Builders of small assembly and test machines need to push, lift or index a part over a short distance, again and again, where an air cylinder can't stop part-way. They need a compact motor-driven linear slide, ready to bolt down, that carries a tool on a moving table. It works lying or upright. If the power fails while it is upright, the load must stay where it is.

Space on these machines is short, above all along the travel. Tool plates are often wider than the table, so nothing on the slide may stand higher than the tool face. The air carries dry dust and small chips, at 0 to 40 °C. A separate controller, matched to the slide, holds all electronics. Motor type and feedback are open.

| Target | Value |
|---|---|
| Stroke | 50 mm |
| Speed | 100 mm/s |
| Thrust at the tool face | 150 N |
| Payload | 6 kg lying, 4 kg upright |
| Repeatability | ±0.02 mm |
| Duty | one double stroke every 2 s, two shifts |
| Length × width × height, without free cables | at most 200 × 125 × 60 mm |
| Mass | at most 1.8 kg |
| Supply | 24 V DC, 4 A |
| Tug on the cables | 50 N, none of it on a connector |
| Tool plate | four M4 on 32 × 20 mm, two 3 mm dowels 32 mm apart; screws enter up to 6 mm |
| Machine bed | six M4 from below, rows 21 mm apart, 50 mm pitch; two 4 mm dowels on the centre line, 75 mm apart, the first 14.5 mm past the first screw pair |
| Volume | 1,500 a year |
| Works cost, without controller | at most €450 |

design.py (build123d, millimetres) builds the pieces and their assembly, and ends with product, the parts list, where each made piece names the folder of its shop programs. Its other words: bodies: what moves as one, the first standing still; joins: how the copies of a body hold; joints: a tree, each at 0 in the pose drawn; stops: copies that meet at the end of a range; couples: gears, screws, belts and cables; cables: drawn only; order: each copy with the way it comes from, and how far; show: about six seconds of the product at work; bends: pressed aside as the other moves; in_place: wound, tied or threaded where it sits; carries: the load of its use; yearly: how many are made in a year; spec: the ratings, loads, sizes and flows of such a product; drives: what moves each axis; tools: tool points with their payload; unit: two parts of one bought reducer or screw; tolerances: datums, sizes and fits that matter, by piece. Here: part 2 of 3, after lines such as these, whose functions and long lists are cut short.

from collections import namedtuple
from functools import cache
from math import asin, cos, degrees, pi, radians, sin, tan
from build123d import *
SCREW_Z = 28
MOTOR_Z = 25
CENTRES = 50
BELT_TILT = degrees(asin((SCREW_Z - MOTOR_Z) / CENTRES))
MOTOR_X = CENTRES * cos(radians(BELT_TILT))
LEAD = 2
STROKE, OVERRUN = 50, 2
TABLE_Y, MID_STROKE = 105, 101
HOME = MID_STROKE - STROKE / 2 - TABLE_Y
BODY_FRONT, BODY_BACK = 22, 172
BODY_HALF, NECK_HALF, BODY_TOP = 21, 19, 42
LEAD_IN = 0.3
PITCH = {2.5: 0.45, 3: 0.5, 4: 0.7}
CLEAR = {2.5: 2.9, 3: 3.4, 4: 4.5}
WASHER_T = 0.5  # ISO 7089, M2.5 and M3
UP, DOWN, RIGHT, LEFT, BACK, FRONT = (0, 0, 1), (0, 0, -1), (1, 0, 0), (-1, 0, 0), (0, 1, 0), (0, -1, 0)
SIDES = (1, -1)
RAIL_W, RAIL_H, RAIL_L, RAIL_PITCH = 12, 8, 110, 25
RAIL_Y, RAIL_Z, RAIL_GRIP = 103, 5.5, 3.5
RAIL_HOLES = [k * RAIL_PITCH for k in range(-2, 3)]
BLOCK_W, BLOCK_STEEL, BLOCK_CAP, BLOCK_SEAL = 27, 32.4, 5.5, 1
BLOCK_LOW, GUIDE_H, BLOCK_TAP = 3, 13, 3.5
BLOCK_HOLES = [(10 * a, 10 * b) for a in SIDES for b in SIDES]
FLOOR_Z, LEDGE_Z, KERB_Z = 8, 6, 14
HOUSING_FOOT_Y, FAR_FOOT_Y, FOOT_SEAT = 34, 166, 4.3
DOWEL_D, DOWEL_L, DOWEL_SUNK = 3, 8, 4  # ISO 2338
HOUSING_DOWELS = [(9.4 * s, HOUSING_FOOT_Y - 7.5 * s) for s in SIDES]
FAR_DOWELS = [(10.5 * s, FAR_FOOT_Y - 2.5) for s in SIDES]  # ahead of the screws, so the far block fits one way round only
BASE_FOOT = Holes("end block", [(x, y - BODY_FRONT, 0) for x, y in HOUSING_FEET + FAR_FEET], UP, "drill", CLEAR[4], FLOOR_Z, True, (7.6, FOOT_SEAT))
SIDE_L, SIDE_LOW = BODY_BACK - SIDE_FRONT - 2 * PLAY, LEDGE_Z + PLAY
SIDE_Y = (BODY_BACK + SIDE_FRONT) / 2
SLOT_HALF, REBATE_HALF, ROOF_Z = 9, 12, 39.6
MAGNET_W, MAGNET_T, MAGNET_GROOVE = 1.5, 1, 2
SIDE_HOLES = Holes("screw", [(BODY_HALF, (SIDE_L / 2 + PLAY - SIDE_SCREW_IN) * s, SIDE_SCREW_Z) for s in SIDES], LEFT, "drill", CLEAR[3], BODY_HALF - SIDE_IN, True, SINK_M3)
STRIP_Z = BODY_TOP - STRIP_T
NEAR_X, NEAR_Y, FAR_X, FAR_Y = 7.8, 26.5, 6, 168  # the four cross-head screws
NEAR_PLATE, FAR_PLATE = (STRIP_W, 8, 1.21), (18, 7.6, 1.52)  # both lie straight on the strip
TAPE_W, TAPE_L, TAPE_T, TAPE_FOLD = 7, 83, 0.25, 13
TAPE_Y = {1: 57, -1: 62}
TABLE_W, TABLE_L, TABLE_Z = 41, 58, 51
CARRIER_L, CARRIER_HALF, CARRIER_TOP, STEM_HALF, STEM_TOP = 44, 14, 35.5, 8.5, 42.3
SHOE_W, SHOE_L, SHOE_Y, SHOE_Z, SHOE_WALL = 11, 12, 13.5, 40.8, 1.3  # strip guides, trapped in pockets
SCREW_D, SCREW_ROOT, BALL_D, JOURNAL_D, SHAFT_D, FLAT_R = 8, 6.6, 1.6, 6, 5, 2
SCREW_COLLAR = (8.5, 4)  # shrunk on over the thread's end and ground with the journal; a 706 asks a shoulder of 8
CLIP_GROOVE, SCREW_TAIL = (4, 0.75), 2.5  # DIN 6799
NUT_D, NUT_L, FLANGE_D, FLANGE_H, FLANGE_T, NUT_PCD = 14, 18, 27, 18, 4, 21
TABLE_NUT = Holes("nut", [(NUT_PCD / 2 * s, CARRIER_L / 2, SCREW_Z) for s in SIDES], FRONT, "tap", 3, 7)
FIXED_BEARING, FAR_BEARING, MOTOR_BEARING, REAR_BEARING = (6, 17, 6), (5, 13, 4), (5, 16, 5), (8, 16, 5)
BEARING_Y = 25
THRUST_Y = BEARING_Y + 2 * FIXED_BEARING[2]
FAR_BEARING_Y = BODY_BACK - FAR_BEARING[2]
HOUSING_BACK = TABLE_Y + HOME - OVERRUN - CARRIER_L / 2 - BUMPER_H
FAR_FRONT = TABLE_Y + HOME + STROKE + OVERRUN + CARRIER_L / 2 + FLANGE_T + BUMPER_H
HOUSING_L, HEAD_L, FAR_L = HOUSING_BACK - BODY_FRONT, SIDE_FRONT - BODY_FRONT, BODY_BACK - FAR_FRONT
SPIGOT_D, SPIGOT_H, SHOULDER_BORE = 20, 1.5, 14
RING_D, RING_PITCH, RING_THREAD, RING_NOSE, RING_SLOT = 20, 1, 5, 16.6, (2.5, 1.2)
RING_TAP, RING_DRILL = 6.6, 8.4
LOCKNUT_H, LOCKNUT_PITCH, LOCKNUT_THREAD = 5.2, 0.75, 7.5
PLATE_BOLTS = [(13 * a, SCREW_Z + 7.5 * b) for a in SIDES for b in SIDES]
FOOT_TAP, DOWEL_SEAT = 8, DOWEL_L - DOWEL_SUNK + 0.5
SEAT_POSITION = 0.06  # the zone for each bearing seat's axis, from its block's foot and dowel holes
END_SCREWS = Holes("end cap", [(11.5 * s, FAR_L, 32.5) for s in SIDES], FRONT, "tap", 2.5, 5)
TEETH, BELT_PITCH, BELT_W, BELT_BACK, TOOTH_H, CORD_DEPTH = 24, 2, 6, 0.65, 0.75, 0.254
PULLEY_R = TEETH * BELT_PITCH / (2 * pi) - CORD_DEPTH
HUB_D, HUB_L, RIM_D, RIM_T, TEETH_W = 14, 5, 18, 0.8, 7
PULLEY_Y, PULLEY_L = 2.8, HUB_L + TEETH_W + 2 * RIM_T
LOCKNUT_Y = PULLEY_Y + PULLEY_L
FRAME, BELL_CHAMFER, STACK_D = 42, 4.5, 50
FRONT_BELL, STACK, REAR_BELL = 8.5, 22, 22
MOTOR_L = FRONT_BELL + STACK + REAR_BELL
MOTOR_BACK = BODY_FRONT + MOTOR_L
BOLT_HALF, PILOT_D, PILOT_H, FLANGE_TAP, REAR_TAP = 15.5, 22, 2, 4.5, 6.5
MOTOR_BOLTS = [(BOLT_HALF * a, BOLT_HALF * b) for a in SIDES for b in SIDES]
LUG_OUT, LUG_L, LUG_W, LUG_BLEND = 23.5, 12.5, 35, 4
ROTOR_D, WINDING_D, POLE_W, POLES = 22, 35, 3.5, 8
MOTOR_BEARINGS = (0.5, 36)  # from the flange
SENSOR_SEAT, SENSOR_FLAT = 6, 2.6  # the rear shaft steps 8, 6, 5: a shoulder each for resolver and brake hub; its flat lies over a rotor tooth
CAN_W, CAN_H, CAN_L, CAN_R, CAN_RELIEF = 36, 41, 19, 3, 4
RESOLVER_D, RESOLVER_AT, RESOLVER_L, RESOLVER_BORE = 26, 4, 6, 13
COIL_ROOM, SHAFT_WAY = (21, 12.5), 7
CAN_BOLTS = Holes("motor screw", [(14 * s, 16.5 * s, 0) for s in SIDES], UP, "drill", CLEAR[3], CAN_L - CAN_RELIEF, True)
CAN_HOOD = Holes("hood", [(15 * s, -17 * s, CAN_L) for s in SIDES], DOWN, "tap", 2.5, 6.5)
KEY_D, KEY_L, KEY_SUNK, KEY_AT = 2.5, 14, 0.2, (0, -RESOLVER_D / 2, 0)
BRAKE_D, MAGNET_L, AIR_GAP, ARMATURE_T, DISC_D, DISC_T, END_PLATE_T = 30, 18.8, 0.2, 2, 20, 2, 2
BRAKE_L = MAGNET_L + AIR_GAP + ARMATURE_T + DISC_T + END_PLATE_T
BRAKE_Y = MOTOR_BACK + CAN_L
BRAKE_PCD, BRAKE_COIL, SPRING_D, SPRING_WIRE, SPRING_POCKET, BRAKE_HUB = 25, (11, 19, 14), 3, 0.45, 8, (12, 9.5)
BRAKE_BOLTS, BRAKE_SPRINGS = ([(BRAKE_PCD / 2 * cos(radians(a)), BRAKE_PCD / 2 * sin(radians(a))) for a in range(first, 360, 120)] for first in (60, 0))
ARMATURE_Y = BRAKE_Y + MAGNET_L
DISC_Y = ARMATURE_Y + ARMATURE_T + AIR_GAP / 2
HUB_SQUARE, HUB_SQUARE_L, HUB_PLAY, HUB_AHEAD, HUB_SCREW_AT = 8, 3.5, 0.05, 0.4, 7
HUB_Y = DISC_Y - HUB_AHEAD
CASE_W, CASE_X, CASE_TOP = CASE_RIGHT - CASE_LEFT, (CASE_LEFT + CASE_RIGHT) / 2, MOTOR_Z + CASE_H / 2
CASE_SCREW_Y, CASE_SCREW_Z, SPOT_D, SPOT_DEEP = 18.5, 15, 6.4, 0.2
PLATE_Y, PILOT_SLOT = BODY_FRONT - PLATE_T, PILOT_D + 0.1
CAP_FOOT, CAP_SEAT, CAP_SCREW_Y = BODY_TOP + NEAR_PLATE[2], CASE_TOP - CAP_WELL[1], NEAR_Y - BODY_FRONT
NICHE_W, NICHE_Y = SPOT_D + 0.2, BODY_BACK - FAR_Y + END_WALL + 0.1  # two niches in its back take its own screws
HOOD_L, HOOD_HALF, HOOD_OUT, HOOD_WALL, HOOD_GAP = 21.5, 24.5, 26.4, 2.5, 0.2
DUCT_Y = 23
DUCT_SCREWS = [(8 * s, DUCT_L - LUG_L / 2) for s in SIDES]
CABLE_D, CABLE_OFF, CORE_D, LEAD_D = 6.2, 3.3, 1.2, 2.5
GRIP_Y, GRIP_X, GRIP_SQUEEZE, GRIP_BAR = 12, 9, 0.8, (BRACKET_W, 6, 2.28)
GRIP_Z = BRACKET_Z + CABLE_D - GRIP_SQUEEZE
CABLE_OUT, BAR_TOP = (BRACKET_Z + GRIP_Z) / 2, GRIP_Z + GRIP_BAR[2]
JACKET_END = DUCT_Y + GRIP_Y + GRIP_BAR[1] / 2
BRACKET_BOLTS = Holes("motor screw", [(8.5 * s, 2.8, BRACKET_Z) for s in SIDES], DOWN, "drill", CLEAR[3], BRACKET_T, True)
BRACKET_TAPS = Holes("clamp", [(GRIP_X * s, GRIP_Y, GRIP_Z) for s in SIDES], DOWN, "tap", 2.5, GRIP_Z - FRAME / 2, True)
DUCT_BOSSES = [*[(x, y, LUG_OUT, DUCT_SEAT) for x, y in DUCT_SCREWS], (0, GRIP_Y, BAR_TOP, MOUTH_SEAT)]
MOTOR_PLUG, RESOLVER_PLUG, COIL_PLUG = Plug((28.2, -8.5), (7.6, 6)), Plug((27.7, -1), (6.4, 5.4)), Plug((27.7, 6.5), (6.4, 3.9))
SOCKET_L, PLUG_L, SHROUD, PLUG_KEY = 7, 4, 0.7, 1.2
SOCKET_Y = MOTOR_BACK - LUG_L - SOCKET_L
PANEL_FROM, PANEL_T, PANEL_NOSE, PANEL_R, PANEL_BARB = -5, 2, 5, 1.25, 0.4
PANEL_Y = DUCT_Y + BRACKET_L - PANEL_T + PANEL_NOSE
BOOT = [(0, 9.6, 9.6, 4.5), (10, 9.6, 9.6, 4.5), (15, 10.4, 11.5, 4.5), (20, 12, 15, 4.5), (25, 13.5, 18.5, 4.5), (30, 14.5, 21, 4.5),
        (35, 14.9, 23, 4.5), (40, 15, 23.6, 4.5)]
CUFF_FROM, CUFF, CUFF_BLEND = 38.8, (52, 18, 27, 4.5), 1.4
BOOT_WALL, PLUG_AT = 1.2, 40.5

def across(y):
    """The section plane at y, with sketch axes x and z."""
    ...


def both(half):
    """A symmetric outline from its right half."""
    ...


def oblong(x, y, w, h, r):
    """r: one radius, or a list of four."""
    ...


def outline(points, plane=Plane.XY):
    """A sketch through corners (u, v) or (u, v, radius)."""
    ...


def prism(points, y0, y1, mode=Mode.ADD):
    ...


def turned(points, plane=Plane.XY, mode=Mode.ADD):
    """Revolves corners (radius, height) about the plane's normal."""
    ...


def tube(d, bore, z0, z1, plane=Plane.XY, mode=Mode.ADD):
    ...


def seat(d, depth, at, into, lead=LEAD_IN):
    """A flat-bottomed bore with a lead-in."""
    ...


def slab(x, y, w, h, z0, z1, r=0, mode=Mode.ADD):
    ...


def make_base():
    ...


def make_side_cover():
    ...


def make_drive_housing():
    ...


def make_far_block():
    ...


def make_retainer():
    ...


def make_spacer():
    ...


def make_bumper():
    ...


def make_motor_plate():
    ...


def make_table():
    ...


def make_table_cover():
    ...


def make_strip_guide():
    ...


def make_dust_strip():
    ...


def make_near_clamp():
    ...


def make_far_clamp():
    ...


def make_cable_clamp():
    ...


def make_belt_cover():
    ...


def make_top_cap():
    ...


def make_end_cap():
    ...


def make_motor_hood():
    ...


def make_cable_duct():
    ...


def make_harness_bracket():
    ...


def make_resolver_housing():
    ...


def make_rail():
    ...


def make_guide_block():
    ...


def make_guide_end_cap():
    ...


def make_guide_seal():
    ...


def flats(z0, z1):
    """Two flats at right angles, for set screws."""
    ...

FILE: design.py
def make_ball_screw():
    """Along z, which is the product's y."""
    r, j, e, c = SCREW_D / 2, JOURNAL_D / 2, SHAFT_D / 2, LEAD_IN
    groove, end = BODY_BACK + CLIP_GROOVE[1], BODY_BACK + SCREW_TAIL
    with BuildPart() as turn:
        with BuildLine():
            Helix(LEAD, LEAD, r)
        with BuildSketch(Plane.XZ):
            with Locations(((SCREW_ROOT + BALL_D) / 2, 0)):
                Circle(BALL_D / 2)
        sweep(is_frenet=True)
    with BuildPart() as p:
        turned([(0, PULLEY_Y), (e - c, PULLEY_Y), (e, PULLEY_Y + c), (e, LOCKNUT_Y), (j - c, LOCKNUT_Y), (j, LOCKNUT_Y + c), (j, THRUST_Y), (r, THRUST_Y),
                (r, FAR_BEARING_Y - c), (r - c, FAR_BEARING_Y), (e, FAR_BEARING_Y), (e, BODY_BACK), (CLIP_GROOVE[0] / 2, BODY_BACK),
                (CLIP_GROOVE[0] / 2, groove), (e, groove), (e, end - c), (e - c, end), (0, end)])
        with Locations(*[Pos(0, 0, z) * Rot(0, 0, 45) for z in range(THRUST_Y + 3, FAR_BEARING_Y + LEAD, LEAD)]):
            add(turn.part, mode=Mode.SUBTRACT)
        shoulder, rear = SCREW_COLLAR[0] / 2, THRUST_Y + SCREW_COLLAR[1]
        turned([(0, THRUST_Y), (shoulder - 0.1, THRUST_Y), (shoulder, THRUST_Y + c), (shoulder, rear), (0, rear)])
        flats(PULLEY_Y, PULLEY_Y + HUB_L)
    return p.part


def make_ball_nut():
    r = NUT_D / 2 - 0.01
    with BuildPart() as p:
        with BuildSketch():
            Circle(FLANGE_D / 2)
            Rectangle(FLANGE_D, FLANGE_H, mode=Mode.INTERSECT)
            with GridLocations(NUT_PCD, 0, 2, 1):
                Circle(CLEAR[3] / 2, mode=Mode.SUBTRACT)
        extrude(amount=FLANGE_T)
        turned([(0, -NUT_L), (r - 0.5, -NUT_L), (r, 0.5 - NUT_L), (r, 0), (0, 0)])
        Hole(SCREW_D / 2 + 0.1)
    return p.part


def race(size, outer):
    """One ring of a ball bearing; the balls go with the inner ring."""
    bore, d, w = size
    mid, ball = (bore + d) / 4, (d - bore) / 7
    with BuildPart() as p:
        if outer:
            turned([(mid + 0.65 * ball, 0), (d / 2, 0, 0.3), (d / 2, w, 0.3), (mid + 0.65 * ball, w)])
            with Locations((0, 0, w / 2)):
                Torus(mid, ball + 0.03, mode=Mode.SUBTRACT)
        else:
            turned([(bore / 2, 0, 0.3), (mid - 0.65 * ball, 0), (mid - 0.65 * ball, w), (bore / 2, w, 0.3)])
            with Locations((0, 0, w / 2)), PolarLocations(mid, 8):
                Sphere(ball, rotation=(0, 90, 0))
    return p.part


def make_ring(d, bore, length):
    with BuildPart() as p:
        tube(d, bore, 0, length)
    return p.part


def make_shielded_ring():
    """The far bearing's outer ring, with its shields set back from the faces."""
    _, d, w = FAR_BEARING
    with BuildPart() as p:
        tube(d, 11, 0, w)
        tube(11, 8.1, 0.15, w - 0.15)
    return p.part


def make_pulley():
    with BuildPart() as p:
        with BuildSketch(Plane.XY.offset(HUB_L + RIM_T)):
            Circle(PULLEY_R)
            with PolarLocations(PULLEY_R, TEETH):
                SlotOverall(2 * TOOTH_H, 1.2, mode=Mode.SUBTRACT)
        extrude(amount=TEETH_W)
        tube(HUB_D, 0, 0, HUB_L)
        for z in (HUB_L, PULLEY_L - RIM_T):
            tube(RIM_D, 0, z, z + RIM_T)
        seat(SHAFT_D + 0.02, PULLEY_L, (0, 0, PULLEY_L), DOWN)
        for way in (RIGHT, FRONT):
            tube(3, 0, 0, HUB_D, Plane((0, 0, HUB_L / 2), z_dir=way), Mode.SUBTRACT)
    return p.part


def make_belt():
    with BuildPart() as p:
        with BuildSketch():
            SlotCenterToCenter(CENTRES, 2 * (PULLEY_R + BELT_BACK))
            SlotCenterToCenter(CENTRES, 2 * PULLEY_R, mode=Mode.SUBTRACT)
            with GridLocations(BELT_PITCH, 2 * PULLEY_R - 0.4, CENTRES // BELT_PITCH - 3, 2):  # teeth on the free spans only
                Circle(TOOTH_H - 0.2)
        extrude(amount=BELT_W / 2, both=True)
    return p.part


# ---- Bought units: stepper motor, resolver, brake
def octagon():
    half, cut = FRAME / 2, BELL_CHAMFER
    return outline(both([(half - cut, -half), (half, cut - half), (half, half - cut), (half - cut, half)]))


def bell_tap(x, y):
    """Where a screw of the harness bracket enters the front bell."""
    return (FRAME / 2, x, y + DUCT_Y - BODY_FRONT)


def make_front_bell():
    with BuildPart() as p:
        extrude(octagon(), FRONT_BELL)
        tube(PILOT_D, 0, -PILOT_H, 0)
        tube(MOTOR_BEARING[1], 0, MOTOR_BEARINGS[0], FRONT_BELL, mode=Mode.SUBTRACT)
        tube(WINDING_D, 0, FRONT_BELL - 3, FRONT_BELL, mode=Mode.SUBTRACT)
        Hole(5)
        with Locations(*MOTOR_BOLTS):
            Cylinder(1.5, 2 * FLANGE_TAP, mode=Mode.SUBTRACT)
        for x, y, z in BRACKET_BOLTS.at:
            tube(3, 0, 0, REAR_TAP, Plane(bell_tap(x, y), z_dir=LEFT), Mode.SUBTRACT)
    return p.part


def make_motor_stator():
    with BuildPart() as p:
        with BuildSketch():
            Rectangle(FRAME, FRAME)
            Circle(STACK_D / 2, mode=Mode.INTERSECT)
        extrude(amount=STACK)
        with BuildSketch():
            Circle(WINDING_D / 2)
            Circle(ROTOR_D / 2 + 1.1, mode=Mode.SUBTRACT)
            with PolarLocations(WINDING_D / 2 - 3, POLES):
                Rectangle(8, POLE_W, mode=Mode.SUBTRACT)
            with PolarLocations(ROTOR_D / 2, POLES, 180 / POLES):
                Rectangle(4, 1.6)
            Circle(ROTOR_D / 2 + 0.1)
        extrude(amount=STACK, mode=Mode.SUBTRACT)
    return p.part


def winding(pole, length, r0, r1, build):
    """A coil on each pole, linked by a ring of end turns."""
    with BuildPart() as p:
        for k in range(POLES):
            with BuildSketch(Plane.YZ.rotated((0, 0, 360 / POLES * k)).offset(r0)):
                with Locations((0, length / 2)):
                    RectangleRounded(pole + 2 * build, length + 2 * build, build)
                    Rectangle(pole, length, mode=Mode.SUBTRACT)
            extrude(amount=r1 - r0)
        tube(2 * r1 - 0.6, 2 * r1 - 2.6, length + build / 3, length + build * 0.9)
    return p.part


def make_motor_winding():
    return winding(POLE_W, STACK, ROTOR_D / 2 + 1.2, WINDING_D / 2 - 0.8, 2.6)


def make_rear_bell():
    with BuildPart() as p:
        extrude(octagon(), REAR_BELL)
        corner = FRAME - BELL_CHAMFER - LUG_W / 2  # the pad under the duct blends into the bell's chamfers
        pad = [(corner - 3, LUG_W / 2 + 3, 0), (corner, LUG_W / 2, LUG_BLEND), (LUG_OUT, LUG_W / 2, 1.5)]
        extrude(outline(pad + [(x, -y, r) for x, y, r in reversed(pad)], Plane.XY.offset(REAR_BELL)), -LUG_L)
        tube(RESOLVER_D - 0.04, 0, REAR_BELL, REAR_BELL + SPIGOT_H)
        tube(WINDING_D, 0, 0, 5, mode=Mode.SUBTRACT)
        tube(KEY_D + 0.02, 0, REAR_BELL, REAR_BELL + SPIGOT_H, Plane(KEY_AT), Mode.SUBTRACT)
        tube(REAR_BEARING[1], 0, 0, MOTOR_BEARINGS[1] + REAR_BEARING[2] - FRONT_BELL - STACK, mode=Mode.SUBTRACT)
        Hole(6.5)
        for x, y, z in CAN_BOLTS.at:
            tube(3, 0, 0, REAR_TAP, Plane((x, y, REAR_BELL), z_dir=DOWN), Mode.SUBTRACT)
        for y, _ in DUCT_SCREWS:
            tube(2.5, 0, 0, REAR_TAP, Plane((LUG_OUT, y, REAR_BELL - LUG_L / 2), z_dir=LEFT), Mode.SUBTRACT)
    return p.part


def make_motor_rotor():
    e, m, j, c = SHAFT_D / 2, SENSOR_SEAT / 2, REAR_BEARING[0] / 2, LEAD_IN
    nose, sensor, hub = PULLEY_Y - BODY_FRONT, MOTOR_L + RESOLVER_AT, HUB_Y - BODY_FRONT
    tail = hub + BRAKE_HUB[1]
    with BuildPart() as p:
        turned([(0, nose), (e - c, nose), (e, nose + c), (e, MOTOR_BEARINGS[1]), (j, MOTOR_BEARINGS[1]), (j, sensor), (m, sensor),
                (m, hub - 0.5), (m - 0.15, hub), (e, hub), (e, tail - c), (e - c, tail), (0, tail)])
        tube(7, 0, MOTOR_BEARINGS[0] + MOTOR_BEARING[2], FRONT_BELL)
        tube(ROTOR_D, 0, FRONT_BELL, FRONT_BELL + STACK)
        tube(9.5, 0, FRONT_BELL + STACK, MOTOR_BEARINGS[1])
        tube(ROTOR_D, ROTOR_D - 3, FRONT_BELL + STACK / 2 - 1, FRONT_BELL + STACK / 2 + 1, mode=Mode.SUBTRACT)  # the magnet between the cups
        slab(0, -SENSOR_FLAT - 1, SENSOR_SEAT, 2, sensor, hub, mode=Mode.SUBTRACT)
        flats(nose, nose + HUB_L)
        flats(tail - HUB_L, tail)
    return p.part


def plug_nose(size, play=0):
    """The keyed section by which a plug enters its socket."""
    w, h = (v / 2 - SHROUD - play for v in size)
    return outline([(-w, -h), (w, -h), (w, h - PLUG_KEY), (w - PLUG_KEY, h), (-w, h)])


def make_motor_socket():
    """Four contacts for the phases, and one that is riveted to the rear bell for the earth."""
    (out, y), (w, h) = MOTOR_PLUG
    nose = Pos(out, y) * plug_nose(MOTOR_PLUG.size)
    with BuildPart() as p:
        slab((FRAME / 2 + out + w / 2) / 2, y, out + w / 2 - FRAME / 2, h, 0, SOCKET_L, 0.5)
        slab((FRAME / 2 + LUG_OUT) / 2, 0, LUG_OUT - FRAME / 2, LUG_W - 4, SOCKET_L - 1.6, SOCKET_L)
        extrude(nose, PLUG_L + 0.5, mode=Mode.SUBTRACT)
    return p.part


def make_crimp_plug(size):
    with BuildPart() as p:
        slab(0, 0, *size, -PLUG_L, 0, 0.5)
        extrude(plug_nose(size, -0.02), PLUG_L)
        chamfer(p.faces().sort_by(Axis.Z)[-1].edges(), LEAD_IN)
    return p.part


def make_panel_socket(size):
    """Its mouth is at z = 0. It snaps into the bracket's wall, between a flange and two barbs."""
    (w, h), catch = size, PANEL_NOSE - PANEL_T - 0.05
    with BuildPart() as p:
        slab(0, 0, w, h, 0, PANEL_NOSE, PANEL_R)
        slab(0, 0, w, h + 1.4, PANEL_NOSE, SOCKET_L, 0.5)
        for s in SIDES:
            barb = [(h / 2 * s, catch - 2), ((h / 2 + PANEL_BARB) * s, catch - 0.3), ((h / 2 + PANEL_BARB) * s, catch), (h / 2 * s, catch)]
            extrude(outline(barb, Plane.YZ), 1, both=True)
        extrude(plug_nose(size), PLUG_L + 0.5, mode=Mode.SUBTRACT)
    return p.part


def make_resolver_stator():
    with BuildPart() as p:
        with BuildSketch():
            Circle(RESOLVER_D / 2 - 0.01)
            Circle(COIL_ROOM[0] / 2, mode=Mode.SUBTRACT)
            with PolarLocations(8.5, POLES):
                Rectangle(5, 2)
            Circle(RESOLVER_BORE / 2, mode=Mode.SUBTRACT)
            with Locations(KEY_AT):
                Circle(KEY_D / 2 + 0.01, mode=Mode.SUBTRACT)
        extrude(amount=RESOLVER_L)
    return p.part


def make_resolver_winding():
    return winding(2, RESOLVER_L, RESOLVER_BORE / 2 + 0.7, COIL_ROOM[0] / 2 - 0.7, 1.5)


def make_resolver_rotor():
    with BuildPart() as p:
        with BuildSketch():
            Ellipse(RESOLVER_BORE / 2 - 0.3, RESOLVER_BORE / 2 - 1)
            Circle(SENSOR_SEAT / 2 + 0.015, mode=Mode.SUBTRACT)
            with Locations((0, -SENSOR_FLAT - 0.5)):  # D bore
                Rectangle(SENSOR_SEAT, 1)
        extrude(amount=RESOLVER_L)
    return p.part


def make_brake_magnet():
    with BuildPart() as p:
        tube(BRAKE_D, SHAFT_WAY, 0, MAGNET_L)
        tube(BRAKE_COIL[1], BRAKE_COIL[0], MAGNET_L - BRAKE_COIL[2], MAGNET_L, mode=Mode.SUBTRACT)
        with Locations(*BRAKE_BOLTS):
            Hole(1.35)
        with Locations(*[(x, y, MAGNET_L) for x, y in BRAKE_SPRINGS]):
            Hole(SPRING_D / 2 + 0.1, SPRING_POCKET)
    return p.part


def make_brake_armature():
    with BuildPart() as p:
        tube(BRAKE_D - 2, SHAFT_WAY, 0, ARMATURE_T)
        tube(BRAKE_HUB[0], 0, ARMATURE_T - 2 * HUB_AHEAD, ARMATURE_T, mode=Mode.SUBTRACT)
        with Locations(*BRAKE_BOLTS):
            Hole(2.25)
    return p.part


def make_brake_plate():
    """The end plate, on three spacers that guide the armature."""
    gap = AIR_GAP + ARMATURE_T + DISC_T
    with BuildPart() as p:
        tube(BRAKE_D, BRAKE_HUB[0] + 1, gap, gap + END_PLATE_T)
        for x, y in BRAKE_BOLTS:
            tube(4.4, 0, 0, gap, Plane((x, y, 0)))
        with Locations(*BRAKE_BOLTS):
            Hole(1.35)
    return p.part


def make_brake_disc():
    side = HUB_SQUARE + 2 * HUB_PLAY
    with BuildPart() as p:
        tube(DISC_D, 0, 0, DISC_T)
        slab(0, 0, side, side, 0, DISC_T, 1, Mode.SUBTRACT)
    return p.part


def make_brake_hub():
    with BuildPart() as p:
        slab(0, 0, HUB_SQUARE, HUB_SQUARE, 0, HUB_SQUARE_L, 1)
        chamfer(p.faces().sort_by(Axis.Z)[0].edges(), LEAD_IN)
        tube(BRAKE_HUB[0], 0, HUB_SQUARE_L, BRAKE_HUB[1])
        Hole(SHAFT_D / 2 + 0.01)
        for way in (RIGHT, FRONT):
            tube(3, 0, 0, DISC_D, Plane((0, 0, HUB_SCREW_AT), z_dir=way), Mode.SUBTRACT)
    return p.part


# ---- Bought: plugs, boots, strips
def boot_form(inset=0):
    sections = [outline(oblong(0, 0, w - 2 * inset, h - 2 * inset, r - inset), across(y)) for y, w, h, r in [*BOOT, CUFF]]
    with BuildPart() as p:
        extrude(sections[-1], CUFF[0] - CUFF_FROM - inset, dir=FRONT)
        if not inset:
            fillet(p.faces().sort_by(Axis.Y)[0].edges(), CUFF_BLEND)
            fillet(p.faces().sort_by(Axis.Y)[-1].edges(), 0.8)
        loft(sections[1:-1])
        extrude(sections[0], BOOT[1][0], dir=BACK)
    return p.part


def make_boot():
    outside, room = boot_form(), boot_form(BOOT_WALL)
    with BuildPart() as p:
        add(outside)
        add(room, mode=Mode.SUBTRACT)
    return p.part


def plug_shell(mouth_w, mouth_h, mouth_r):
    """A plug's body in the boot's cuff, with a keyed mouth 8 deep."""
    end, w, h, r = CUFF
    prism(oblong(0, 0, w - 2 * BOOT_WALL + 0.04, h - 2 * BOOT_WALL + 0.04, r - BOOT_WALL), PLUG_AT, end - 0.5)
    prism(oblong(0, 0, mouth_w, mouth_h, mouth_r), end - 8, end, Mode.SUBTRACT)
    prism(oblong(0, mouth_h / 2 - 0.5, 2, 2, 0), end - 8, end - 0.5)


def make_cable_plug():
    """Motor and resolver: twelve socket contacts"""
    with BuildPart() as p:
        plug_shell(12.6, 21.6, 1.8)
        with BuildSketch(across(CUFF[0] - 8)):
            with GridLocations(5, 2.8, 2, 6):
                Rectangle(2.2, 2.2)
                Rectangle(1, 1, mode=Mode.SUBTRACT)
        extrude(amount=-6)
    return p.part


def make_brake_plug():
    """Two pins in a small mouth: neither plug mates with the other's cable"""
    with BuildPart() as p:
        plug_shell(7, 13, 1)
        with BuildSketch(across(CUFF[0] - 8)):
            with GridLocations(0, 5, 1, 2):
                Circle(1)
        extrude(amount=-6)
    return p.part


def make_magnet_strip():
    with BuildPart() as p:
        slab(0, 0, MAGNET_W, SIDE_L, -MAGNET_T, 0)
    return p.part


def make_transit_tape():
    """Lies under the table's edge; its near end is folded back as a pull tab."""
    t, gap = TAPE_T, 0.05
    with BuildPart() as p:
        fold = [(0, 0), (TAPE_L, 0), (TAPE_L, t), (t, t), (t, t + gap), (TAPE_FOLD, t + gap), (TAPE_FOLD, 2 * t + gap), (0, 2 * t + gap)]
        extrude(outline(fold, Plane.YZ), TAPE_W / 2, both=True)
    return p.part


# ---- Standard parts
def shank(d, length):
    return [(0, -length), (0.38 * d, -length), (d / 2, 0.12 * d - length)]


def hex_socket(across_flats, top, deep):
    r = across_flats / 2 / cos(pi / 6)
    extrude(outline([(r * cos(k * pi / 3), r * sin(k * pi / 3)) for k in range(6)], Plane.XY.offset(top)), -deep, mode=Mode.SUBTRACT)


@cache
def make_cap_screw(d, length):
    head, key = {2.5: (4.5, 2), 3: (5.5, 2.5), 4: (7, 3)}[d]
    with BuildPart() as p:
        turned([*shank(d, length), (d / 2, 0), (head / 2, 0), (head / 2, 0.9 * d), (0.45 * head, d), (0, d)])
        hex_socket(key, d, 0.55 * d)
    return p.part


@cache
def make_countersunk_screw(length):
    with BuildPart() as p:
        turned([*shank(3, length), (1.5, -1.86), (3.36, 0), (0, 0)])
        hex_socket(2, 0, 1.3)
    return p.part


@cache
def make_pan_screw(d, length):
    head, high = {2.5: (5, 2.1), 3: (5.6, 2.4)}[d]
    with BuildPart() as p:
        turned([*shank(d, length), (d / 2, 0), (head / 2, 0), (head / 2, 0.62 * high, 0.7), (0.27 * head, high, 1.5), (0, high)])
        for plane in (Plane.XZ, Plane.YZ):  # cross recess
            extrude(outline(both([(0.1 * d, 0.35 * high), (0.55 * d, high)]), plane), 0.11 * d, both=True, mode=Mode.SUBTRACT)
    return p.part


@cache
def make_button_screw(d, length):
    head, high, key = {2.5: (4.7, 1.4, 1.5), 3: (5.7, 1.65, 2)}[d]
    with BuildPart() as p:
        turned([*shank(d, length), (d / 2, 0), (head / 2, 0), (head / 2, 0.36 * high, 0.4), (0.42 * d, high), (0, high)])
        hex_socket(key, high, 0.65 * high)
    return p.part


def make_set_screw():
    with BuildPart() as p:
        turned([*shank(3, 4), (1.5, 0), (0, 0)])
        hex_socket(1.5, 0, 1.5)
    return p.part


def make_dowel(d, length):
    with BuildPart() as p:
        tube(d, 0, 0, length)
        chamfer(p.edges().filter_by(GeomType.CIRCLE), d / 10)
    return p.part


def make_locknut():
    with BuildPart() as p:
        with BuildSketch():
            RegularPolygon(5, 6, major_radius=False)
        extrude(amount=LOCKNUT_H)
        turned([(3, 0), (5, 0), (6, 0.8), (6, LOCKNUT_H - 0.8), (5, LOCKNUT_H), (3, LOCKNUT_H)], mode=Mode.INTERSECT)
    return p.part


def make_e_clip():
    with BuildPart() as p:
        tube(9, 4, 0, 0.7)
        slab(3, 0, 6, 3.3, 0, 0.7, mode=Mode.SUBTRACT)
    return p.part


# ---- Places
def on_screw(y, turn=0):
    return Location((0, y, SCREW_Z), (-90, 0, turn))


def on_motor(y, turn=0):
    return Location((MOTOR_X, y, MOTOR_Z), (-90, 0, turn))


def head(at, way):
    """A screw that bears at a point, with its head toward way."""
    return Plane(at, z_dir=way).location


def in_panel(plug):
    return on_motor(PANEL_Y) * Pos(*plug.at) * Rot(180, 0, 0)


TABLE = Pos(0, TABLE_Y, 0)
GUIDE = Pos(0, TABLE_Y, RAIL_Z)
DUCT = Location((MOTOR_X, DUCT_Y, MOTOR_Z), (0, 90, 0))
SIDE_PLACES = [Pos(0, SIDE_Y, 0) * Rot(0, 0, a) for a in (0, 180)]
PULLEYS = [on_screw(PULLEY_Y, -90), on_motor(PULLEY_Y)]
ON_WASHER = Pos(0, 0, WASHER_T)
END_SEATS = [head((x, FAR_Y + NICHE_Y, z), BACK) for x, y, z in END_SCREWS.at]
HOOD_SEATS = [on_motor(MOTOR_BACK + HOOD_WALL) * Pos(at) for at in CAN_HOOD.at]
DUCT_SEATS = [DUCT * Pos(x, y, floor) for x, y, _, floor in DUCT_BOSSES]
CASE_SEATS = [head((CASE_X + (CASE_W / 2 - SPOT_DEEP) * s, CASE_SCREW_Y, CASE_SCREW_Z), (s, 0, 0)) for s in SIDES]
BOOTS = [Pos(142.6, 129, 7.85) * Rot(0, 0, 18.5) * Rot(8, 0, 0),
         Pos(74, 130, CUFF[1] / 2) * Rot(0, 0, 38) * Rot(0, 90, 0)]  # the second lies behind the hood

if __name__ == "__main__":
    side_cover, magnet_strip, bumper, strip_guide, pulley = make_side_cover(), make_magnet_strip(), make_bumper(), make_strip_guide(), make_pulley()
    guide_end_cap, guide_seal = make_guide_end_cap(), make_guide_seal()
    fixed_outer, fixed_inner = race(FIXED_BEARING, True), race(FIXED_BEARING, False)
    boot, tape, dowel, set_screw, cover_washer = make_boot(), make_transit_tape(), make_dowel(DOWEL_D, DOWEL_L), make_set_screw(), make_ring(6, 2.7, WASHER_T)
    fixed_places = [on_screw(BEARING_Y + k * FIXED_BEARING[2]) for k in (0, 1)]
    assembly = Compound(children=[
        Pos(0, BODY_FRONT, 0) * make_base(),  # Base-1
        Pos(0, RAIL_Y, RAIL_Z) * make_rail(),  # Rail-1
        *[Pos(0, RAIL_Y + y, RAIL_Z + RAIL_GRIP) * make_cap_screw(3, 8) for y in RAIL_HOLES],  # Rail screw
        GUIDE * make_guide_block(),  # Guide block-1
        *[GUIDE * Pos(0, (BLOCK_STEEL + BLOCK_CAP) / 2 * s, 0) * guide_end_cap for s in SIDES],  # Guide end cap
        *[GUIDE * Pos(0, ((BLOCK_STEEL + BLOCK_SEAL) / 2 + BLOCK_CAP) * s, 0) * guide_seal for s in SIDES],  # Guide wiper
        TABLE * make_table(),  # Table-1
        *[TABLE * Pos(x, y, CARRIER_TOP) * make_cap_screw(3, 20) for x, y in BLOCK_HOLES],  # Table screw
        *[TABLE * Rot(0, 0, a) * Pos(0, SHOE_Y, SHOE_Z) * strip_guide for a in (0, 180)],  # Strip guide
        TABLE * make_table_cover(),  # Table cover-1
        Pos(0, BODY_FRONT, 0) * make_drive_housing(),  # Drive housing-1
        Pos(0, FAR_FRONT, 0) * make_far_block(),  # Far block-1
        *[Pos(x, y, FLOOR_Z - DOWEL_SUNK) * dowel for x, y in HOUSING_DOWELS + FAR_DOWELS],  # Dowel
        *[head((x, y + BODY_FRONT, FOOT_SEAT), DOWN) * make_cap_screw(4, 10) for x, y, z in BASE_FOOT.at],  # Foot screw
        on_screw(0, -90) * make_ball_screw(),  # Ball screw-1
        on_screw(TABLE_Y + CARRIER_L / 2) * make_ball_nut(),  # Ball nut-1
        *[TABLE * head((x, y + FLANGE_T, z), BACK) * make_cap_screw(3, 10) for x, y, z in TABLE_NUT.at],  # Flange screw
        *[place * fixed_outer for place in fixed_places],  # Fixed bearing outer
        *[place * fixed_inner for place in fixed_places],  # Fixed bearing inner
        on_screw(HOUSING_BACK) * Rot(180, 0, 0) * make_retainer(),  # Retainer-1
        on_screw(LOCKNUT_Y + LOCKNUT_H) * make_spacer(),  # Spacer-1
        on_screw(LOCKNUT_Y) * make_locknut(),  # Locknut-1
        on_screw(FAR_BEARING_Y) * make_shielded_ring(),  # Far bearing outer-1
        on_screw(FAR_BEARING_Y) * make_ring(7.6, FAR_BEARING[0], FAR_BEARING[2]),  # Far bearing inner-1
        on_screw(BODY_BACK, 90) * make_e_clip(),  # E-clip-1
        on_screw(HOUSING_BACK) * bumper,  # Bumper-1
        on_screw(FAR_FRONT) * Rot(180, 0, 0) * bumper,  # Bumper-2
        *[place * side_cover for place in SIDE_PLACES],  # Side cover
        *[place * head((x - 0.04, y, z), RIGHT) * make_countersunk_screw(8) for place in SIDE_PLACES for x, y, z in SIDE_HOLES.at],  # Side screw
        *[place * Pos(REBATE_HALF - MAGNET_GROOVE / 2, 0, STRIP_Z) * magnet_strip for place in SIDE_PLACES],  # Magnet strip
        TABLE * Pos(0, 0, STRIP_Z) * make_dust_strip(),  # Dust strip-1
        Pos(0, NEAR_Y, BODY_TOP) * make_near_clamp(),  # Near clamp-1
        Pos(0, BODY_FRONT, 0) * make_top_cap(),  # Top cap-1
        *[Pos(NEAR_X * s, NEAR_Y, CAP_SEAT) * Rot(0, 0, 30) * make_pan_screw(3, 10) for s in SIDES],  # Top cap screw
        Pos(0, FAR_Y, 0) * make_end_cap(),  # End cap-1
        *[place * ON_WASHER * make_button_screw(2.5, 6) for place in END_SEATS],  # Rear screw
        Pos(0, FAR_Y, BODY_TOP) * make_far_clamp(),  # Far clamp-1
        *[Pos(FAR_X * s, FAR_Y, BODY_TOP + FAR_PLATE[2]) * make_pan_screw(3, 6) for s in SIDES],  # End cap screw
        *[Pos((REBATE_HALF + TAPE_W / 2) * s, TAPE_Y[s], BODY_TOP) * tape for s in SIDES],  # Transit tape
        Pos(0, PLATE_Y, 0) * make_motor_plate(),  # Motor plate-1
        *[head((x, PLATE_Y + 0.04, z), FRONT) * make_countersunk_screw(12) for x, z in PLATE_BOLTS],  # Plate screw
        on_motor(BODY_FRONT) * make_front_bell(),  # Motor front bell-1
        on_motor(BODY_FRONT + FRONT_BELL) * make_motor_stator(),  # Motor stator-1
        on_motor(BODY_FRONT + FRONT_BELL) * make_motor_winding(),  # Motor winding-1
        on_motor(MOTOR_BACK - REAR_BELL) * make_rear_bell(),  # Motor rear bell-1
        on_motor(SOCKET_Y) * make_motor_socket(),  # Motor socket-1
        on_motor(BODY_FRONT) * make_motor_rotor(),  # Motor rotor-1
        on_motor(BODY_FRONT + MOTOR_BEARINGS[0]) * race(MOTOR_BEARING, True),  # Motor bearing outer-1
        on_motor(BODY_FRONT + MOTOR_BEARINGS[0]) * race(MOTOR_BEARING, False),  # Motor bearing inner-1
        on_motor(BODY_FRONT + MOTOR_BEARINGS[1]) * race(REAR_BEARING, True),  # Motor rear bearing outer-1
        on_motor(BODY_FRONT + MOTOR_BEARINGS[1]) * race(REAR_BEARING, False),  # Motor rear bearing inner-1
        *[head((MOTOR_X + x, PLATE_Y, MOTOR_Z + z), FRONT) * make_ring(7, 3.2, WASHER_T) for x, z in MOTOR_BOLTS],  # Washer
        *[head((MOTOR_X + x, PLATE_Y - WASHER_T, MOTOR_Z + z), FRONT) * make_cap_screw(3, 10) for x, z in MOTOR_BOLTS],  # Motor screw
        *[place * pulley for place in PULLEYS],  # Pulley

        *[place * head(Vector(way) * (FLAT_R + 4) + (0, 0, HUB_L / 2), way) * set_screw for place in PULLEYS for way in (RIGHT, FRONT)],  # Pulley set screw
        on_screw(PULLEY_Y + HUB_L + RIM_T + TEETH_W / 2, BELT_TILT) * Pos(CENTRES / 2, 0, 0) * make_belt(),  # Belt-1
        on_motor(MOTOR_BACK) * make_resolver_housing(),  # Resolver housing-1
        *[on_motor(BRAKE_Y - CAN_RELIEF) * Pos(at) * make_cap_screw(3, 20) for at in CAN_BOLTS.at],  # Housing screw
        on_motor(MOTOR_BACK + RESOLVER_AT) * make_resolver_stator(),  # Resolver stator-1
        on_motor(MOTOR_BACK + RESOLVER_AT) * make_resolver_winding(),  # Resolver winding-1
        on_motor(MOTOR_BACK + RESOLVER_AT) * make_resolver_rotor(),  # Resolver rotor-1
        on_motor(MOTOR_BACK + KEY_SUNK) * Pos(KEY_AT) * make_dowel(KEY_D, KEY_L),  # Key pin-1
        on_motor(BRAKE_Y) * make_brake_magnet(),  # Brake magnet-1
        on_motor(BRAKE_Y + MAGNET_L - BRAKE_COIL[2]) * make_ring(BRAKE_COIL[1], BRAKE_COIL[0], BRAKE_COIL[2] - 0.5),  # Brake coil-1
        *[on_motor(BRAKE_Y + MAGNET_L - SPRING_POCKET) * Pos(x, y) * make_ring(SPRING_D, SPRING_D - 2 * SPRING_WIRE, SPRING_POCKET) for x, y in BRAKE_SPRINGS],  # Brake spring
        on_motor(ARMATURE_Y) * make_brake_armature(),  # Brake armature-1
        on_motor(ARMATURE_Y) * make_brake_plate(),  # Brake plate-1
        on_motor(DISC_Y) * make_brake_disc(),  # Brake disc-1
        on_motor(HUB_Y) * make_brake_hub(),  # Brake hub-1
        *[on_motor(HUB_Y) * head(Vector(way) * (FLAT_R + 4) + (0, 0, HUB_SCREW_AT), way) * set_screw for way in (RIGHT, FRONT)],  # Hub set screw
        *[on_motor(BRAKE_Y + BRAKE_L) * Pos(x, y) * make_cap_screw(2.5, 30) for x, y in BRAKE_BOLTS],  # Brake screw
        on_motor(MOTOR_BACK) * make_motor_hood(),  # Motor hood-1
        *[place * ON_WASHER * make_pan_screw(2.5, 8) for place in HOOD_SEATS],  # Hood screw
        DUCT * make_harness_bracket(),  # Harness bracket-1
        *[DUCT * Pos(at) * make_button_screw(3, 8) for at in BRACKET_BOLTS.at],  # Bracket screw
        on_motor(SOCKET_Y) * Pos(*MOTOR_PLUG.at) * make_crimp_plug(MOTOR_PLUG.size),  # Harness plug-1
        in_panel(RESOLVER_PLUG) * make_panel_socket(RESOLVER_PLUG.size),  # Resolver socket-1
        in_panel(RESOLVER_PLUG) * make_crimp_plug(RESOLVER_PLUG.size),  # Resolver plug-1
        in_panel(COIL_PLUG) * make_panel_socket(COIL_PLUG.size),  # Brake lead socket-1
        in_panel(COIL_PLUG) * make_crimp_plug(COIL_PLUG.size),  # Brake lead plug-1
        DUCT * Pos(0, GRIP_Y, GRIP_Z) * make_cable_clamp(),  # Cable clamp-1
        *[DUCT * Pos(x, y, BAR_TOP) * make_button_screw(2.5, 8) for x, y, z in BRACKET_TAPS.at],  # Clamp screw
        DUCT * make_cable_duct(),  # Cable duct-1
        *[place * ON_WASHER * make_pan_screw(2.5, 8) for place in DUCT_SEATS[:2]],  # Duct screw
        DUCT_SEATS[2] * ON_WASHER * make_pan_screw(2.5, 5),  # Mouth screw-1
        Pos(0, 0, 0) * make_belt_cover(),  # Belt cover-1
        *[place * ON_WASHER * make_button_screw(2.5, 6) for place in CASE_SEATS],  # Cover screw
        *[place * cover_washer for place in END_SEATS + HOOD_SEATS + DUCT_SEATS + CASE_SEATS],  # Cover washer
        *[place * boot for place in BOOTS],  # Boot
        BOOTS[0] * make_brake_plug(),  # Brake plug-1
        BOOTS[1] * make_cable_plug(),  # Cable plug-1
    ])


# ---- Product
def each(name, count):
    return [f"{name}-{k + 1}" for k in range(count)]


def made(folder, material, finish, **more):
    return {"folder": folder, "material": material, "finish": finish, **more}


def bought(name, material, finish, grams, **more):
    return {"bought": name, "material": material, "finish": finish, "grams": grams, **more}


def thread(d, at, way, length, male=False, pitch=None):
    return {"male": male, "d": d, "pitch": pitch or PITCH[d], "from": list(at), "to": list(Vector(at) + Vector(way) * length)}


def bearing_block(foot, seat_y, bearing):
    """An end block's drawing: its foot is datum A and its dowel holes are B and C."""
    (screws, dowels), (_, d, width) = foot, bearing
    return {"general": "ISO 2768-mK", "datums": [[0, *screws.at[0][1:]], *[[x, y, z + DOWEL_SEAT / 2] for x, y, z in dowels.at]],
            "features": [{"at": [0, seat_y + width / 2, SCREW_Z - d / 2], "size": "H7", "position": SEAT_POSITION, "ra": 0.8}]}


def put(copies, way, travel, **more):
    return {"put": [copies] if isinstance(copies, str) else copies, "from": way, "travel": travel, **more}


def with_washer(screw, washer, way, travel):
    """A cover screw goes in with its captive washer."""
    name = f"screw and washer {washer}"
    return [{"group": name, "steps": [{"put": [screw]}, put(f"Cover washer-{washer}", list(-Vector(way)), 10)]}, put(f"@{name}", way, travel)]


def cable(d, finish, *points):
    return {"d": d, "finish": finish, "through": [["frame", list(at), list(way)] for at, way in points]}


def by_motor(out, y, up):
    return (MOTOR_X + out, y, MOTOR_Z + up)


def into_boot(place):
    way = (place * Pos(BACK)).position - place.position
    return [((place * Pos(0, y, 0)).position, way) for y in (0, PLUG_AT)]


def out_of_duct(side):
    gripped = [(by_motor(CABLE_OUT, y, CABLE_OFF * side), FRONT) for y in (JACKET_END, JACKET_END - GRIP_BAR[1])]
    return [*gripped, (by_motor(28, DUCT_Y, CABLE_OFF * side - 0.2), (0.32, -0.94, -0.08))]


def contact(plug, y, out=0):
    return by_motor(plug.at[0] + out, y, -plug.at[1])


def fan_out(up, plug, y, out=0):
    """Cores from the end of their jacket to a plug or socket; they are plugged in before the jacket is clamped."""
    return [(by_motor(CABLE_OUT + out, JACKET_END, up), BACK), (contact(plug, y, out), BACK)]


BLUE, STEEL, ALLOY, EXTRUDED = "#1c38b0 plastic", "bearing steel 100Cr6", "aluminium 6061-T6", "aluminium 6063-T6"
LAMINATED = "electrical steel M270-35A"
GUIDE_UNIT = "miniature linear guide MGN12H, rail 110"
SCREW_UNIT = "rolled ball screw 8 x 2 C10 with flanged nut and thrust collar, ends machined"
MOTOR_UNIT = "stepper motor NEMA 17, 2 phase, 24 V 2 A, 0.27 N m, stepped rear shaft, tapped bells, keyed rear spigot"
RESOLVER_UNIT = "frameless resolver size 10"
BRAKE_UNIT = "spring-applied brake 24 V 4 W, 0.12 N m, square hub, with a varistor across its coil"
FIXED_UNIT = "angular contact ball bearing 706, 6 x 17 x 6, matched for light preload"
CARRIAGE = ["Guide block-1", *each("Guide end cap", 2), *each("Guide wiper", 2)]
MOTOR = ["Motor front bell-1", "Motor stator-1", "Motor winding-1", "Motor rear bell-1", "Motor socket-1", "Motor rotor-1",
         "Motor bearing outer-1", "Motor bearing inner-1", "Motor rear bearing outer-1", "Motor rear bearing inner-1"]
BRAKE = ["Brake magnet-1", "Brake coil-1", *each("Brake spring", 3), "Brake armature-1", "Brake plate-1", "Brake disc-1", "Brake hub-1"]
LOW, HIGH = HOME - OVERRUN, HOME + STROKE + OVERRUN  # from bumper to bumper

product = {
    "name": "Single-axis robot ball-screw slider with folded motor",
    "yearly": 1500,
    "pieces": {
        "Base": made("base", EXTRUDED, "aluminium"),
        "Side cover": made("side_cover", EXTRUDED, "aluminium"),
        "Drive housing": made("drive_housing", ALLOY, "aluminium", threads=[thread(RING_D, (0, HOUSING_L, SCREW_Z), FRONT, RING_TAP, pitch=RING_PITCH)]),
        "Far block": made("far_block", ALLOY, "aluminium"),
        "Table": made("table", ALLOY, "aluminium"),
        "Motor plate": made("motor_plate", ALLOY, "aluminium"),
        "Resolver housing": made("resolver_housing", ALLOY, "aluminium"),
        "Harness bracket": made("harness_bracket", ALLOY, "black anodised aluminium"),
        "Retainer": made("retainer", "free-cutting steel 11SMnPb30", "blackened steel", threads=[thread(RING_D, (0, 0, 0), UP, RING_THREAD, True, RING_PITCH)]),
        "Spacer": made("spacer", "free-cutting steel 11SMnPb30", "blackened steel"),
        "Dust strip": made("dust_strip", "stainless spring steel 301", "#878785 stainless steel", flexible=True),
        "Near clamp": made("near_clamp", "stainless steel 304", "stainless steel"),
        "Far clamp": made("far_clamp", "stainless steel 304", "stainless steel"),
        "Cable clamp": made("cable_clamp", "steel DC01", "blackened steel"),
        "Table cover": made("table_cover", "acetal (POM)", "#aaa9a0 plastic"),
        "Strip guide": made("strip_guide", "acetal (POM)", "black plastic"),
        "Bumper": made("bumper", "TPU", "#8a3a28 plastic"),
        "Belt cover": made("belt_cover", "ABS", BLUE),
        "Top cap": made("top_cap", "ABS", BLUE),
        "End cap": made("end_cap", "ABS", BLUE),
        "Motor hood": made("motor_hood", "ABS", BLUE),
        "Cable duct": made("cable_duct", "ABS", BLUE),
        "Rail": bought(GUIDE_UNIT, STEEL, "steel", 72),
        "Guide block": bought(GUIDE_UNIT, STEEL, "steel", 50, threads=[thread(3, (x, y, GUIDE_H), DOWN, BLOCK_TAP) for x, y in BLOCK_HOLES]),
        "Guide end cap": bought(GUIDE_UNIT, "acetal (POM)", "green plastic", 1.6),
        "Guide wiper": bought(GUIDE_UNIT, "rubber NBR", "red plastic", 0.3),
        "Ball screw": bought(SCREW_UNIT, STEEL, "steel", 52, threads=[thread(JOURNAL_D, (0, 0, LOCKNUT_Y), UP, LOCKNUT_THREAD, True, LOCKNUT_PITCH)]),
        "Ball nut": bought(SCREW_UNIT, STEEL, "steel", 26),
        "Fixed bearing outer": bought(FIXED_UNIT, STEEL, "steel", 3.2),
        "Fixed bearing inner": bought(FIXED_UNIT, STEEL, "steel", 2.8),
        "Far bearing outer": {"bought": "BEARING 695"},
        "Far bearing inner": {"bought": "BEARING 695"},
        "Pulley": bought("timing pulley 2GT, 24 teeth, bore 5", ALLOY, "aluminium", 5,
                         threads=[thread(3, Vector(way) * HUB_D / 2 + (0, 0, HUB_L / 2), -Vector(way), (HUB_D - SHAFT_D) / 2) for way in (RIGHT, FRONT)]),
        "Belt": bought("timing belt 148-2GT-6", "rubber CR", "black rubber", 1.2),
        "Motor front bell": bought(MOTOR_UNIT, "aluminium A380", "aluminium", 30,
                                   threads=[*[thread(3, (x, y, 0), UP, FLANGE_TAP) for x, y in MOTOR_BOLTS],
                                            *[thread(3, bell_tap(x, y), LEFT, REAR_TAP) for x, y, z in BRACKET_BOLTS.at]]),
        "Motor stator": bought(MOTOR_UNIT, LAMINATED, "#2c2d30 paint", 140),
        "Motor winding": bought(MOTOR_UNIT, "copper", "copper", 36),
        "Motor rear bell": bought(MOTOR_UNIT, "aluminium A380", "aluminium", 75,
                                  threads=[*[thread(3, (x, y, REAR_BELL), DOWN, REAR_TAP) for x, y, z in CAN_BOLTS.at],
                                           *[thread(2.5, (LUG_OUT, y, REAR_BELL - LUG_L / 2), LEFT, REAR_TAP) for y, _ in DUCT_SCREWS]]),
        "Motor socket": bought(MOTOR_UNIT, "PA6", "black plastic", 2),
        "Motor rotor": bought(MOTOR_UNIT, "steel C45", "steel", 87),  # the shaft's steel; its cups are laminated and its magnet is NdFeB
        "Motor bearing outer": bought(MOTOR_UNIT, STEEL, "steel", 2.7),
        "Motor bearing inner": bought(MOTOR_UNIT, STEEL, "steel", 2.2),
        "Motor rear bearing outer": bought(MOTOR_UNIT, STEEL, "steel", 2.1),
        "Motor rear bearing inner": bought(MOTOR_UNIT, STEEL, "steel", 1.8),
        "Resolver stator": bought(RESOLVER_UNIT, LAMINATED, "steel", 12),
        "Resolver winding": bought(RESOLVER_UNIT, "copper", "copper", 4),
        "Resolver rotor": bought(RESOLVER_UNIT, LAMINATED, "steel", 4),
        "Brake magnet": bought(BRAKE_UNIT, "mild steel S235", "zinc steel", 76),
        "Brake coil": bought(BRAKE_UNIT, "copper", "copper", 18),
        "Brake spring": bought(BRAKE_UNIT, "spring steel", "steel", 0.1),
        "Brake armature": bought(BRAKE_UNIT, "mild steel S235", "zinc steel", 8),
        "Brake plate": bought(BRAKE_UNIT, "mild steel S235", "zinc steel", 10),
        "Brake disc": bought(BRAKE_UNIT, "phenolic laminate", "#5a4632 plastic", 1),  # resin-bonded friction lining
        "Brake hub": bought(BRAKE_UNIT, "steel C45", "blackened steel", 5,
                            threads=[thread(3, Vector(way) * BRAKE_HUB[0] / 2 + (0, 0, HUB_SCREW_AT), -Vector(way), 3.5) for way in (RIGHT, FRONT)]),
        "Harness plug": bought("keyed crimp plug, 5 way, 3 A", "PA6", "white plastic", 0.5),
        "Resolver socket": bought("keyed snap-in crimp socket, 6 way, 1 A", "PA6", "white plastic", 0.3),
        "Resolver plug": bought("keyed crimp plug, 6 way, 1 A", "PA6", "white plastic", 0.3),
        "Brake lead socket": bought("keyed snap-in crimp socket, 2 way, 2 A", "PA6", "white plastic", 0.2),
        "Brake lead plug": bought("keyed crimp plug, 2 way, 2 A", "PA6", "white plastic", 0.2),
        "Cable plug": bought("keyed cable plug, 12 way, socket contacts, 5 A", "PA6", "black plastic", 6),
        "Brake plug": bought("keyed cable plug, 2 way, pin contacts, 5 A", "PA6", "black plastic", 5),
        "Boot": bought("dip-moulded plug boot", "PVC", "black plastic", 4),
        "Magnet strip": bought("magnetic rubber strip 1.5 x 1", "rubber", "black rubber", 1),
        "Transit tape": bought("adhesive cloth tape 7 mm", "fabric", "#eeea78 paint", 0.2),
        "Rail screw": {"bought": "ISO4762 M3x8"},
        "Table screw": {"bought": "ISO4762 M3x20"},
        "Foot screw": {"bought": "ISO4762 M4x10"},
        "Flange screw": {"bought": "ISO4762 M3x10"},
        "Motor screw": {"bought": "ISO4762 M3x10"},
        "Housing screw": {"bought": "ISO4762 M3x20"},
        "Brake screw": {"bought": "ISO4762 M2.5x30"},
        "Side screw": {"bought": "ISO10642 M3x8"},
        "Plate screw": {"bought": "ISO10642 M3x12"},
        "Top cap screw": {"bought": "ISO7045 M3x10", "finish": "chrome"},
        "End cap screw": {"bought": "ISO7045 M3x6", "finish": "chrome"},
        "Hood screw": {"bought": "ISO7045 M2.5x8"},
        "Duct screw": {"bought": "ISO7045 M2.5x8"},
        "Mouth screw": {"bought": "ISO7045 M2.5x5"},
        "Cover screw": {"bought": "ISO7380 M2.5x6"},
        "Rear screw": {"bought": "ISO7380 M2.5x6"},
        "Clamp screw": {"bought": "ISO7380 M2.5x8"},
        "Bracket screw": {"bought": "ISO7380 M3x8"},
        "Pulley set screw": {"bought": "ISO4026 M3x4"},
        "Hub set screw": {"bought": "ISO4026 M3x4"},
        "Washer": {"bought": "ISO7089 M3"},
        "Cover washer": {"bought": "ISO7089 M2.5"},
        "Dowel": {"bought": "ISO2338 3x8"},
        "Key pin": {"bought": "ISO2338 2.5x14"},
        "Locknut": {"bought": "ISO4032 M6x0.75"},
        "E-clip": {"bought": "DIN6799 4"},
    },
    "bodies": {
        "frame": ["Base-1"],
        "slider": ["Table-1", *CARRIAGE, *each("Table screw", 4), *each("Strip guide", 2), "Table cover-1", "Ball nut-1", *each("Flange screw", 2)],
        "spindle": ["Ball screw-1", *each("Fixed bearing inner", 2), "Far bearing inner-1", "E-clip-1", "Spacer-1", "Locknut-1",
                    "Pulley-1", "Pulley set screw-1", "Pulley set screw-2"],
        "rotor": ["Motor rotor-1", "Motor bearing inner-1", "Motor rear bearing inner-1", "Pulley-2", "Pulley set screw-3", "Pulley set screw-4",
                  "Resolver rotor-1", "Brake disc-1", "Brake hub-1", *each("Hub set screw", 2)],
    },
    # Locknut, retainer, set screws and the screws that join metal to metal take thread-locking compound
    # Screws on or beside ABS take none: they have a dry nylon patch. The M2.5 get 0.06 N m, 120 N, which is 5.5 MPa under their captive washers;
    # the top cap's M3, which stay cool, get 0.09 N m, 9.6 MPa, and hold the strip by its round holes
    "joins": [
        *[[name, "Base-1", "press"] for name in each("Dowel", 4)],
        ["Table cover-1", "Table-1", "snap"],
        ["Bumper-1", "Retainer-1", "snap"],
        ["Bumper-2", "Far block-1", "snap"],
        ["Resolver rotor-1", "Motor rotor-1", "glue"],
        ["Resolver stator-1", "Resolver housing-1", "glue"],
        ["Key pin-1", "Resolver housing-1", "press"],
        ["Resolver socket-1", "Harness bracket-1", "snap"],
        ["Brake lead socket-1", "Harness bracket-1", "snap"],
        ["Harness plug-1", "Motor socket-1", "press"],  # each plug is held by its contacts and its latch
        ["Resolver plug-1", "Resolver socket-1", "press"],
        ["Brake lead plug-1", "Brake lead socket-1", "press"],
        *[[f"Magnet strip-{k}", f"Side cover-{k}", "glue"] for k in (1, 2)],
        *[[f"Transit tape-{k}", f"Side cover-{k}", "glue"] for k in (1, 2)],  # self-adhesive, and peeled off before the first run
        ["Boot-1", "Brake plug-1", "press"],  # each boot is stretched over its plug
        ["Boot-2", "Cable plug-1", "press"],
    ],
    "joints": [
        {"name": "travel", "type": "slide", "on": "frame", "moves": "slider", "at": [0, TABLE_Y, RAIL_Z + RAIL_H], "axis": BACK, "range": [LOW, HIGH]},
        {"name": "screw", "type": "hinge", "on": "frame", "moves": "spindle", "at": [0, BEARING_Y + FIXED_BEARING[2], SCREW_Z], "axis": BACK},
        {"name": "motor", "type": "hinge", "on": "frame", "moves": "rotor", "at": [MOTOR_X, BODY_FRONT + FRONT_BELL, MOTOR_Z], "axis": BACK},
    ],
    "stops": [{"joint": "travel", "at": LOW, "between": ["Table-1", "Bumper-1"]}, {"joint": "travel", "at": HIGH, "between": ["Ball nut-1", "Bumper-2"]}],
    "couples": [
        {"follows": "screw", "drive": "travel", "ratio": -360 / LEAD, "between": ["Ball screw-1", "Ball nut-1"], "unit": True},
        {"follows": "motor", "drive": "screw", "between": ["Pulley-2", "Pulley-1"], "belt": "Belt-1"},
    ],
    # The guides lift the strip off its magnets and the cover's rim lays it back: the wave travels with the table and clears it by 0.5.
    "bends": [["Dust strip-1", name] for name in ("Strip guide-1", "Strip guide-2", "Table cover-1")],
    # 150 N, the controller's limit for slow pushing, asks 0.053 N m of the 0.27 that the motor gives at rest.
    # 100 mm/s is 3000 rpm; lifting 4 kg to that speed in 0.1 s asks 0.047 N m, and holding it asks 0.013 of the brake's 0.12.
    "drives": [{"joint": "travel", "by": ["Motor stator-1", "Motor rotor-1"], "rated": 150, "peak": 150, "speed": 100, "brake": True}],
    "tools": [{"on": "Table-1", "at": [0, TABLE_Y, TABLE_Z], "payload_kg": 6}],
    "carries": [{"on": ["Table-1"], "newtons": 59}],
    # One rail: 24 V DC, 4 A, from the separate controller, whose stop relay cuts motor and brake power. The robot has no board.
    # Motor: two H-bridges, 2 A a phase -> Cable plug -> motor cable (4 x 0.5 mm2 and earth) -> Harness plug -> Motor socket.
    # Resolver: exciter, sine and cosine inputs -> Cable plug -> three shielded pairs in the motor cable -> Resolver socket -> Resolver plug -> its lead.
    # Brake: 24 V output, 0.17 A -> Brake plug -> sleeved pair -> Brake lead socket -> Brake lead plug -> the coil's two leads.
    # The earth core reaches the motor's frame by the Motor socket's fifth contact. The shields are earthed at the controller only,
    # by the Cable plug's twelfth way. The controller fuses the rail.
    "cables": [
        cable(CABLE_D, "black rubber", *out_of_duct(1), ((85, 10, 26), (0.7, -0.65, -0.28)), ((107, 3, 15.5), (0.85, 0.35, -0.35)),
              ((126, 31, 9), (0.25, 0.97, -0.06)), ((129, 60, 8), (-0.04, 1, 0)), ((123, 88, 8), (-0.42, 0.9, 0)),
              ((108, 107, 8), (-0.8, 0.6, 0)), ((90, 116.5, 7.5), (-0.88, 0.47, 0)), *into_boot(BOOTS[1])),
        cable(CABLE_D, "black plastic", *out_of_duct(-1), ((85, 5.5, 15), (0.58, -0.72, -0.38)), ((97, -4.5, 8), (0.8, -0.5, -0.33)),
              ((112, -8, 5), (1, 0.1, -0.1)), ((134, 20, 4), (0.25, 0.97, 0)), ((139, 51, 4), (0.06, 1, 0)),
              ((139, 86, 4), (0.02, 1, 0)), ((142, 113, 5.5), (0.18, 0.98, 0.1)), *into_boot(BOOTS[0])),
        cable(2.8, "red plastic", *fan_out(CABLE_OFF + 1.7, MOTOR_PLUG, SOCKET_Y - PLUG_L)),  # five cores as one bundle
        cable(LEAD_D, "grey plastic", *fan_out(CABLE_OFF - 1.6, RESOLVER_PLUG, PANEL_Y - SOCKET_L)),
        *[cable(CORE_D, "yellow plastic", *fan_out(-CABLE_OFF, COIL_PLUG, PANEL_Y - SOCKET_L, s)) for s in SIDES],
        cable(LEAD_D, "grey plastic", (by_motor(RESOLVER_D / 2, MOTOR_BACK + 6.5, 1.5), RIGHT), (by_motor(19, MOTOR_BACK + 6.5, 1.5), RIGHT),
              (by_motor(RESOLVER_PLUG.at[0], MOTOR_BACK - 2.5, 1.5), FRONT), (contact(RESOLVER_PLUG, PANEL_Y + PLUG_L), FRONT)),
        *[cable(CORE_D, "yellow plastic", (by_motor(12, BRAKE_Y, up), FRONT), (by_motor(16.5, BRAKE_Y - 4.5, up), RIGHT), (by_motor(21, BRAKE_Y - 4.5, up), RIGHT),
                *[(by_motor(COIL_PLUG.at[0] + s, y, up), FRONT) for y in (BRAKE_Y - 11.5, MOTOR_BACK - LUG_L / 2)],
                (contact(COIL_PLUG, PANEL_Y + PLUG_L, s), FRONT)) for s, up in zip(SIDES, (-1.2, -2.5))],
    ],
    "order": [
        {"put": ["Base-1"]},
        put(["Rail-1", *CARRIAGE], UP, 30),
        put(each("Rail screw", 3), UP, 30, aside={name: [0, 28, 0] for name in CARRIAGE}),
        put(["Rail screw-4", "Rail screw-5"], UP, 30, aside={name: [0, -28, 0] for name in CARRIAGE}),
        put("Table-1", UP, 30),
        put(each("Table screw", 4), UP, 40),  # tightened with the table's shoulder pressed against the block
        put(each("Dowel", 2), UP, 20),
        {"group": "fixed end", "steps": [
            {"put": ["Drive housing-1"]},
            *[put([f"Fixed bearing outer-{k}", f"Fixed bearing inner-{k}"], BACK, 30) for k in (1, 2)],
            put("Retainer-1", BACK, 20),
            put("Bumper-1", BACK, 15)]},
        put("@fixed end", UP, 50),
        put(each("Foot screw", 2), DOWN, 20),
        put(["Ball screw-1", "Ball nut-1"], BACK, 175),
        put("Spacer-1", FRONT, 30),
        put("Locknut-1", FRONT, 25),
        {"group": "far end", "steps": [{"put": ["Far block-1"]}, put("Bumper-2", FRONT, 15)]},
        put("@far end", BACK, 30),
        put(["Far bearing outer-1", "Far bearing inner-1"], BACK, 15),
        put("E-clip-1", UP, 25),
        put(["Dowel-3", "Dowel-4"], DOWN, 20),  # pressed in with a shouldered punch; for service the screw lifts off with both blocks and the table
        put(["Foot screw-3", "Foot screw-4"], DOWN, 20),
        {"put": each("Flange screw", 2), "path": [[0, 12, 0], [0, 0, 30]]},  # the screw now lies in both its bearings and centres the nut
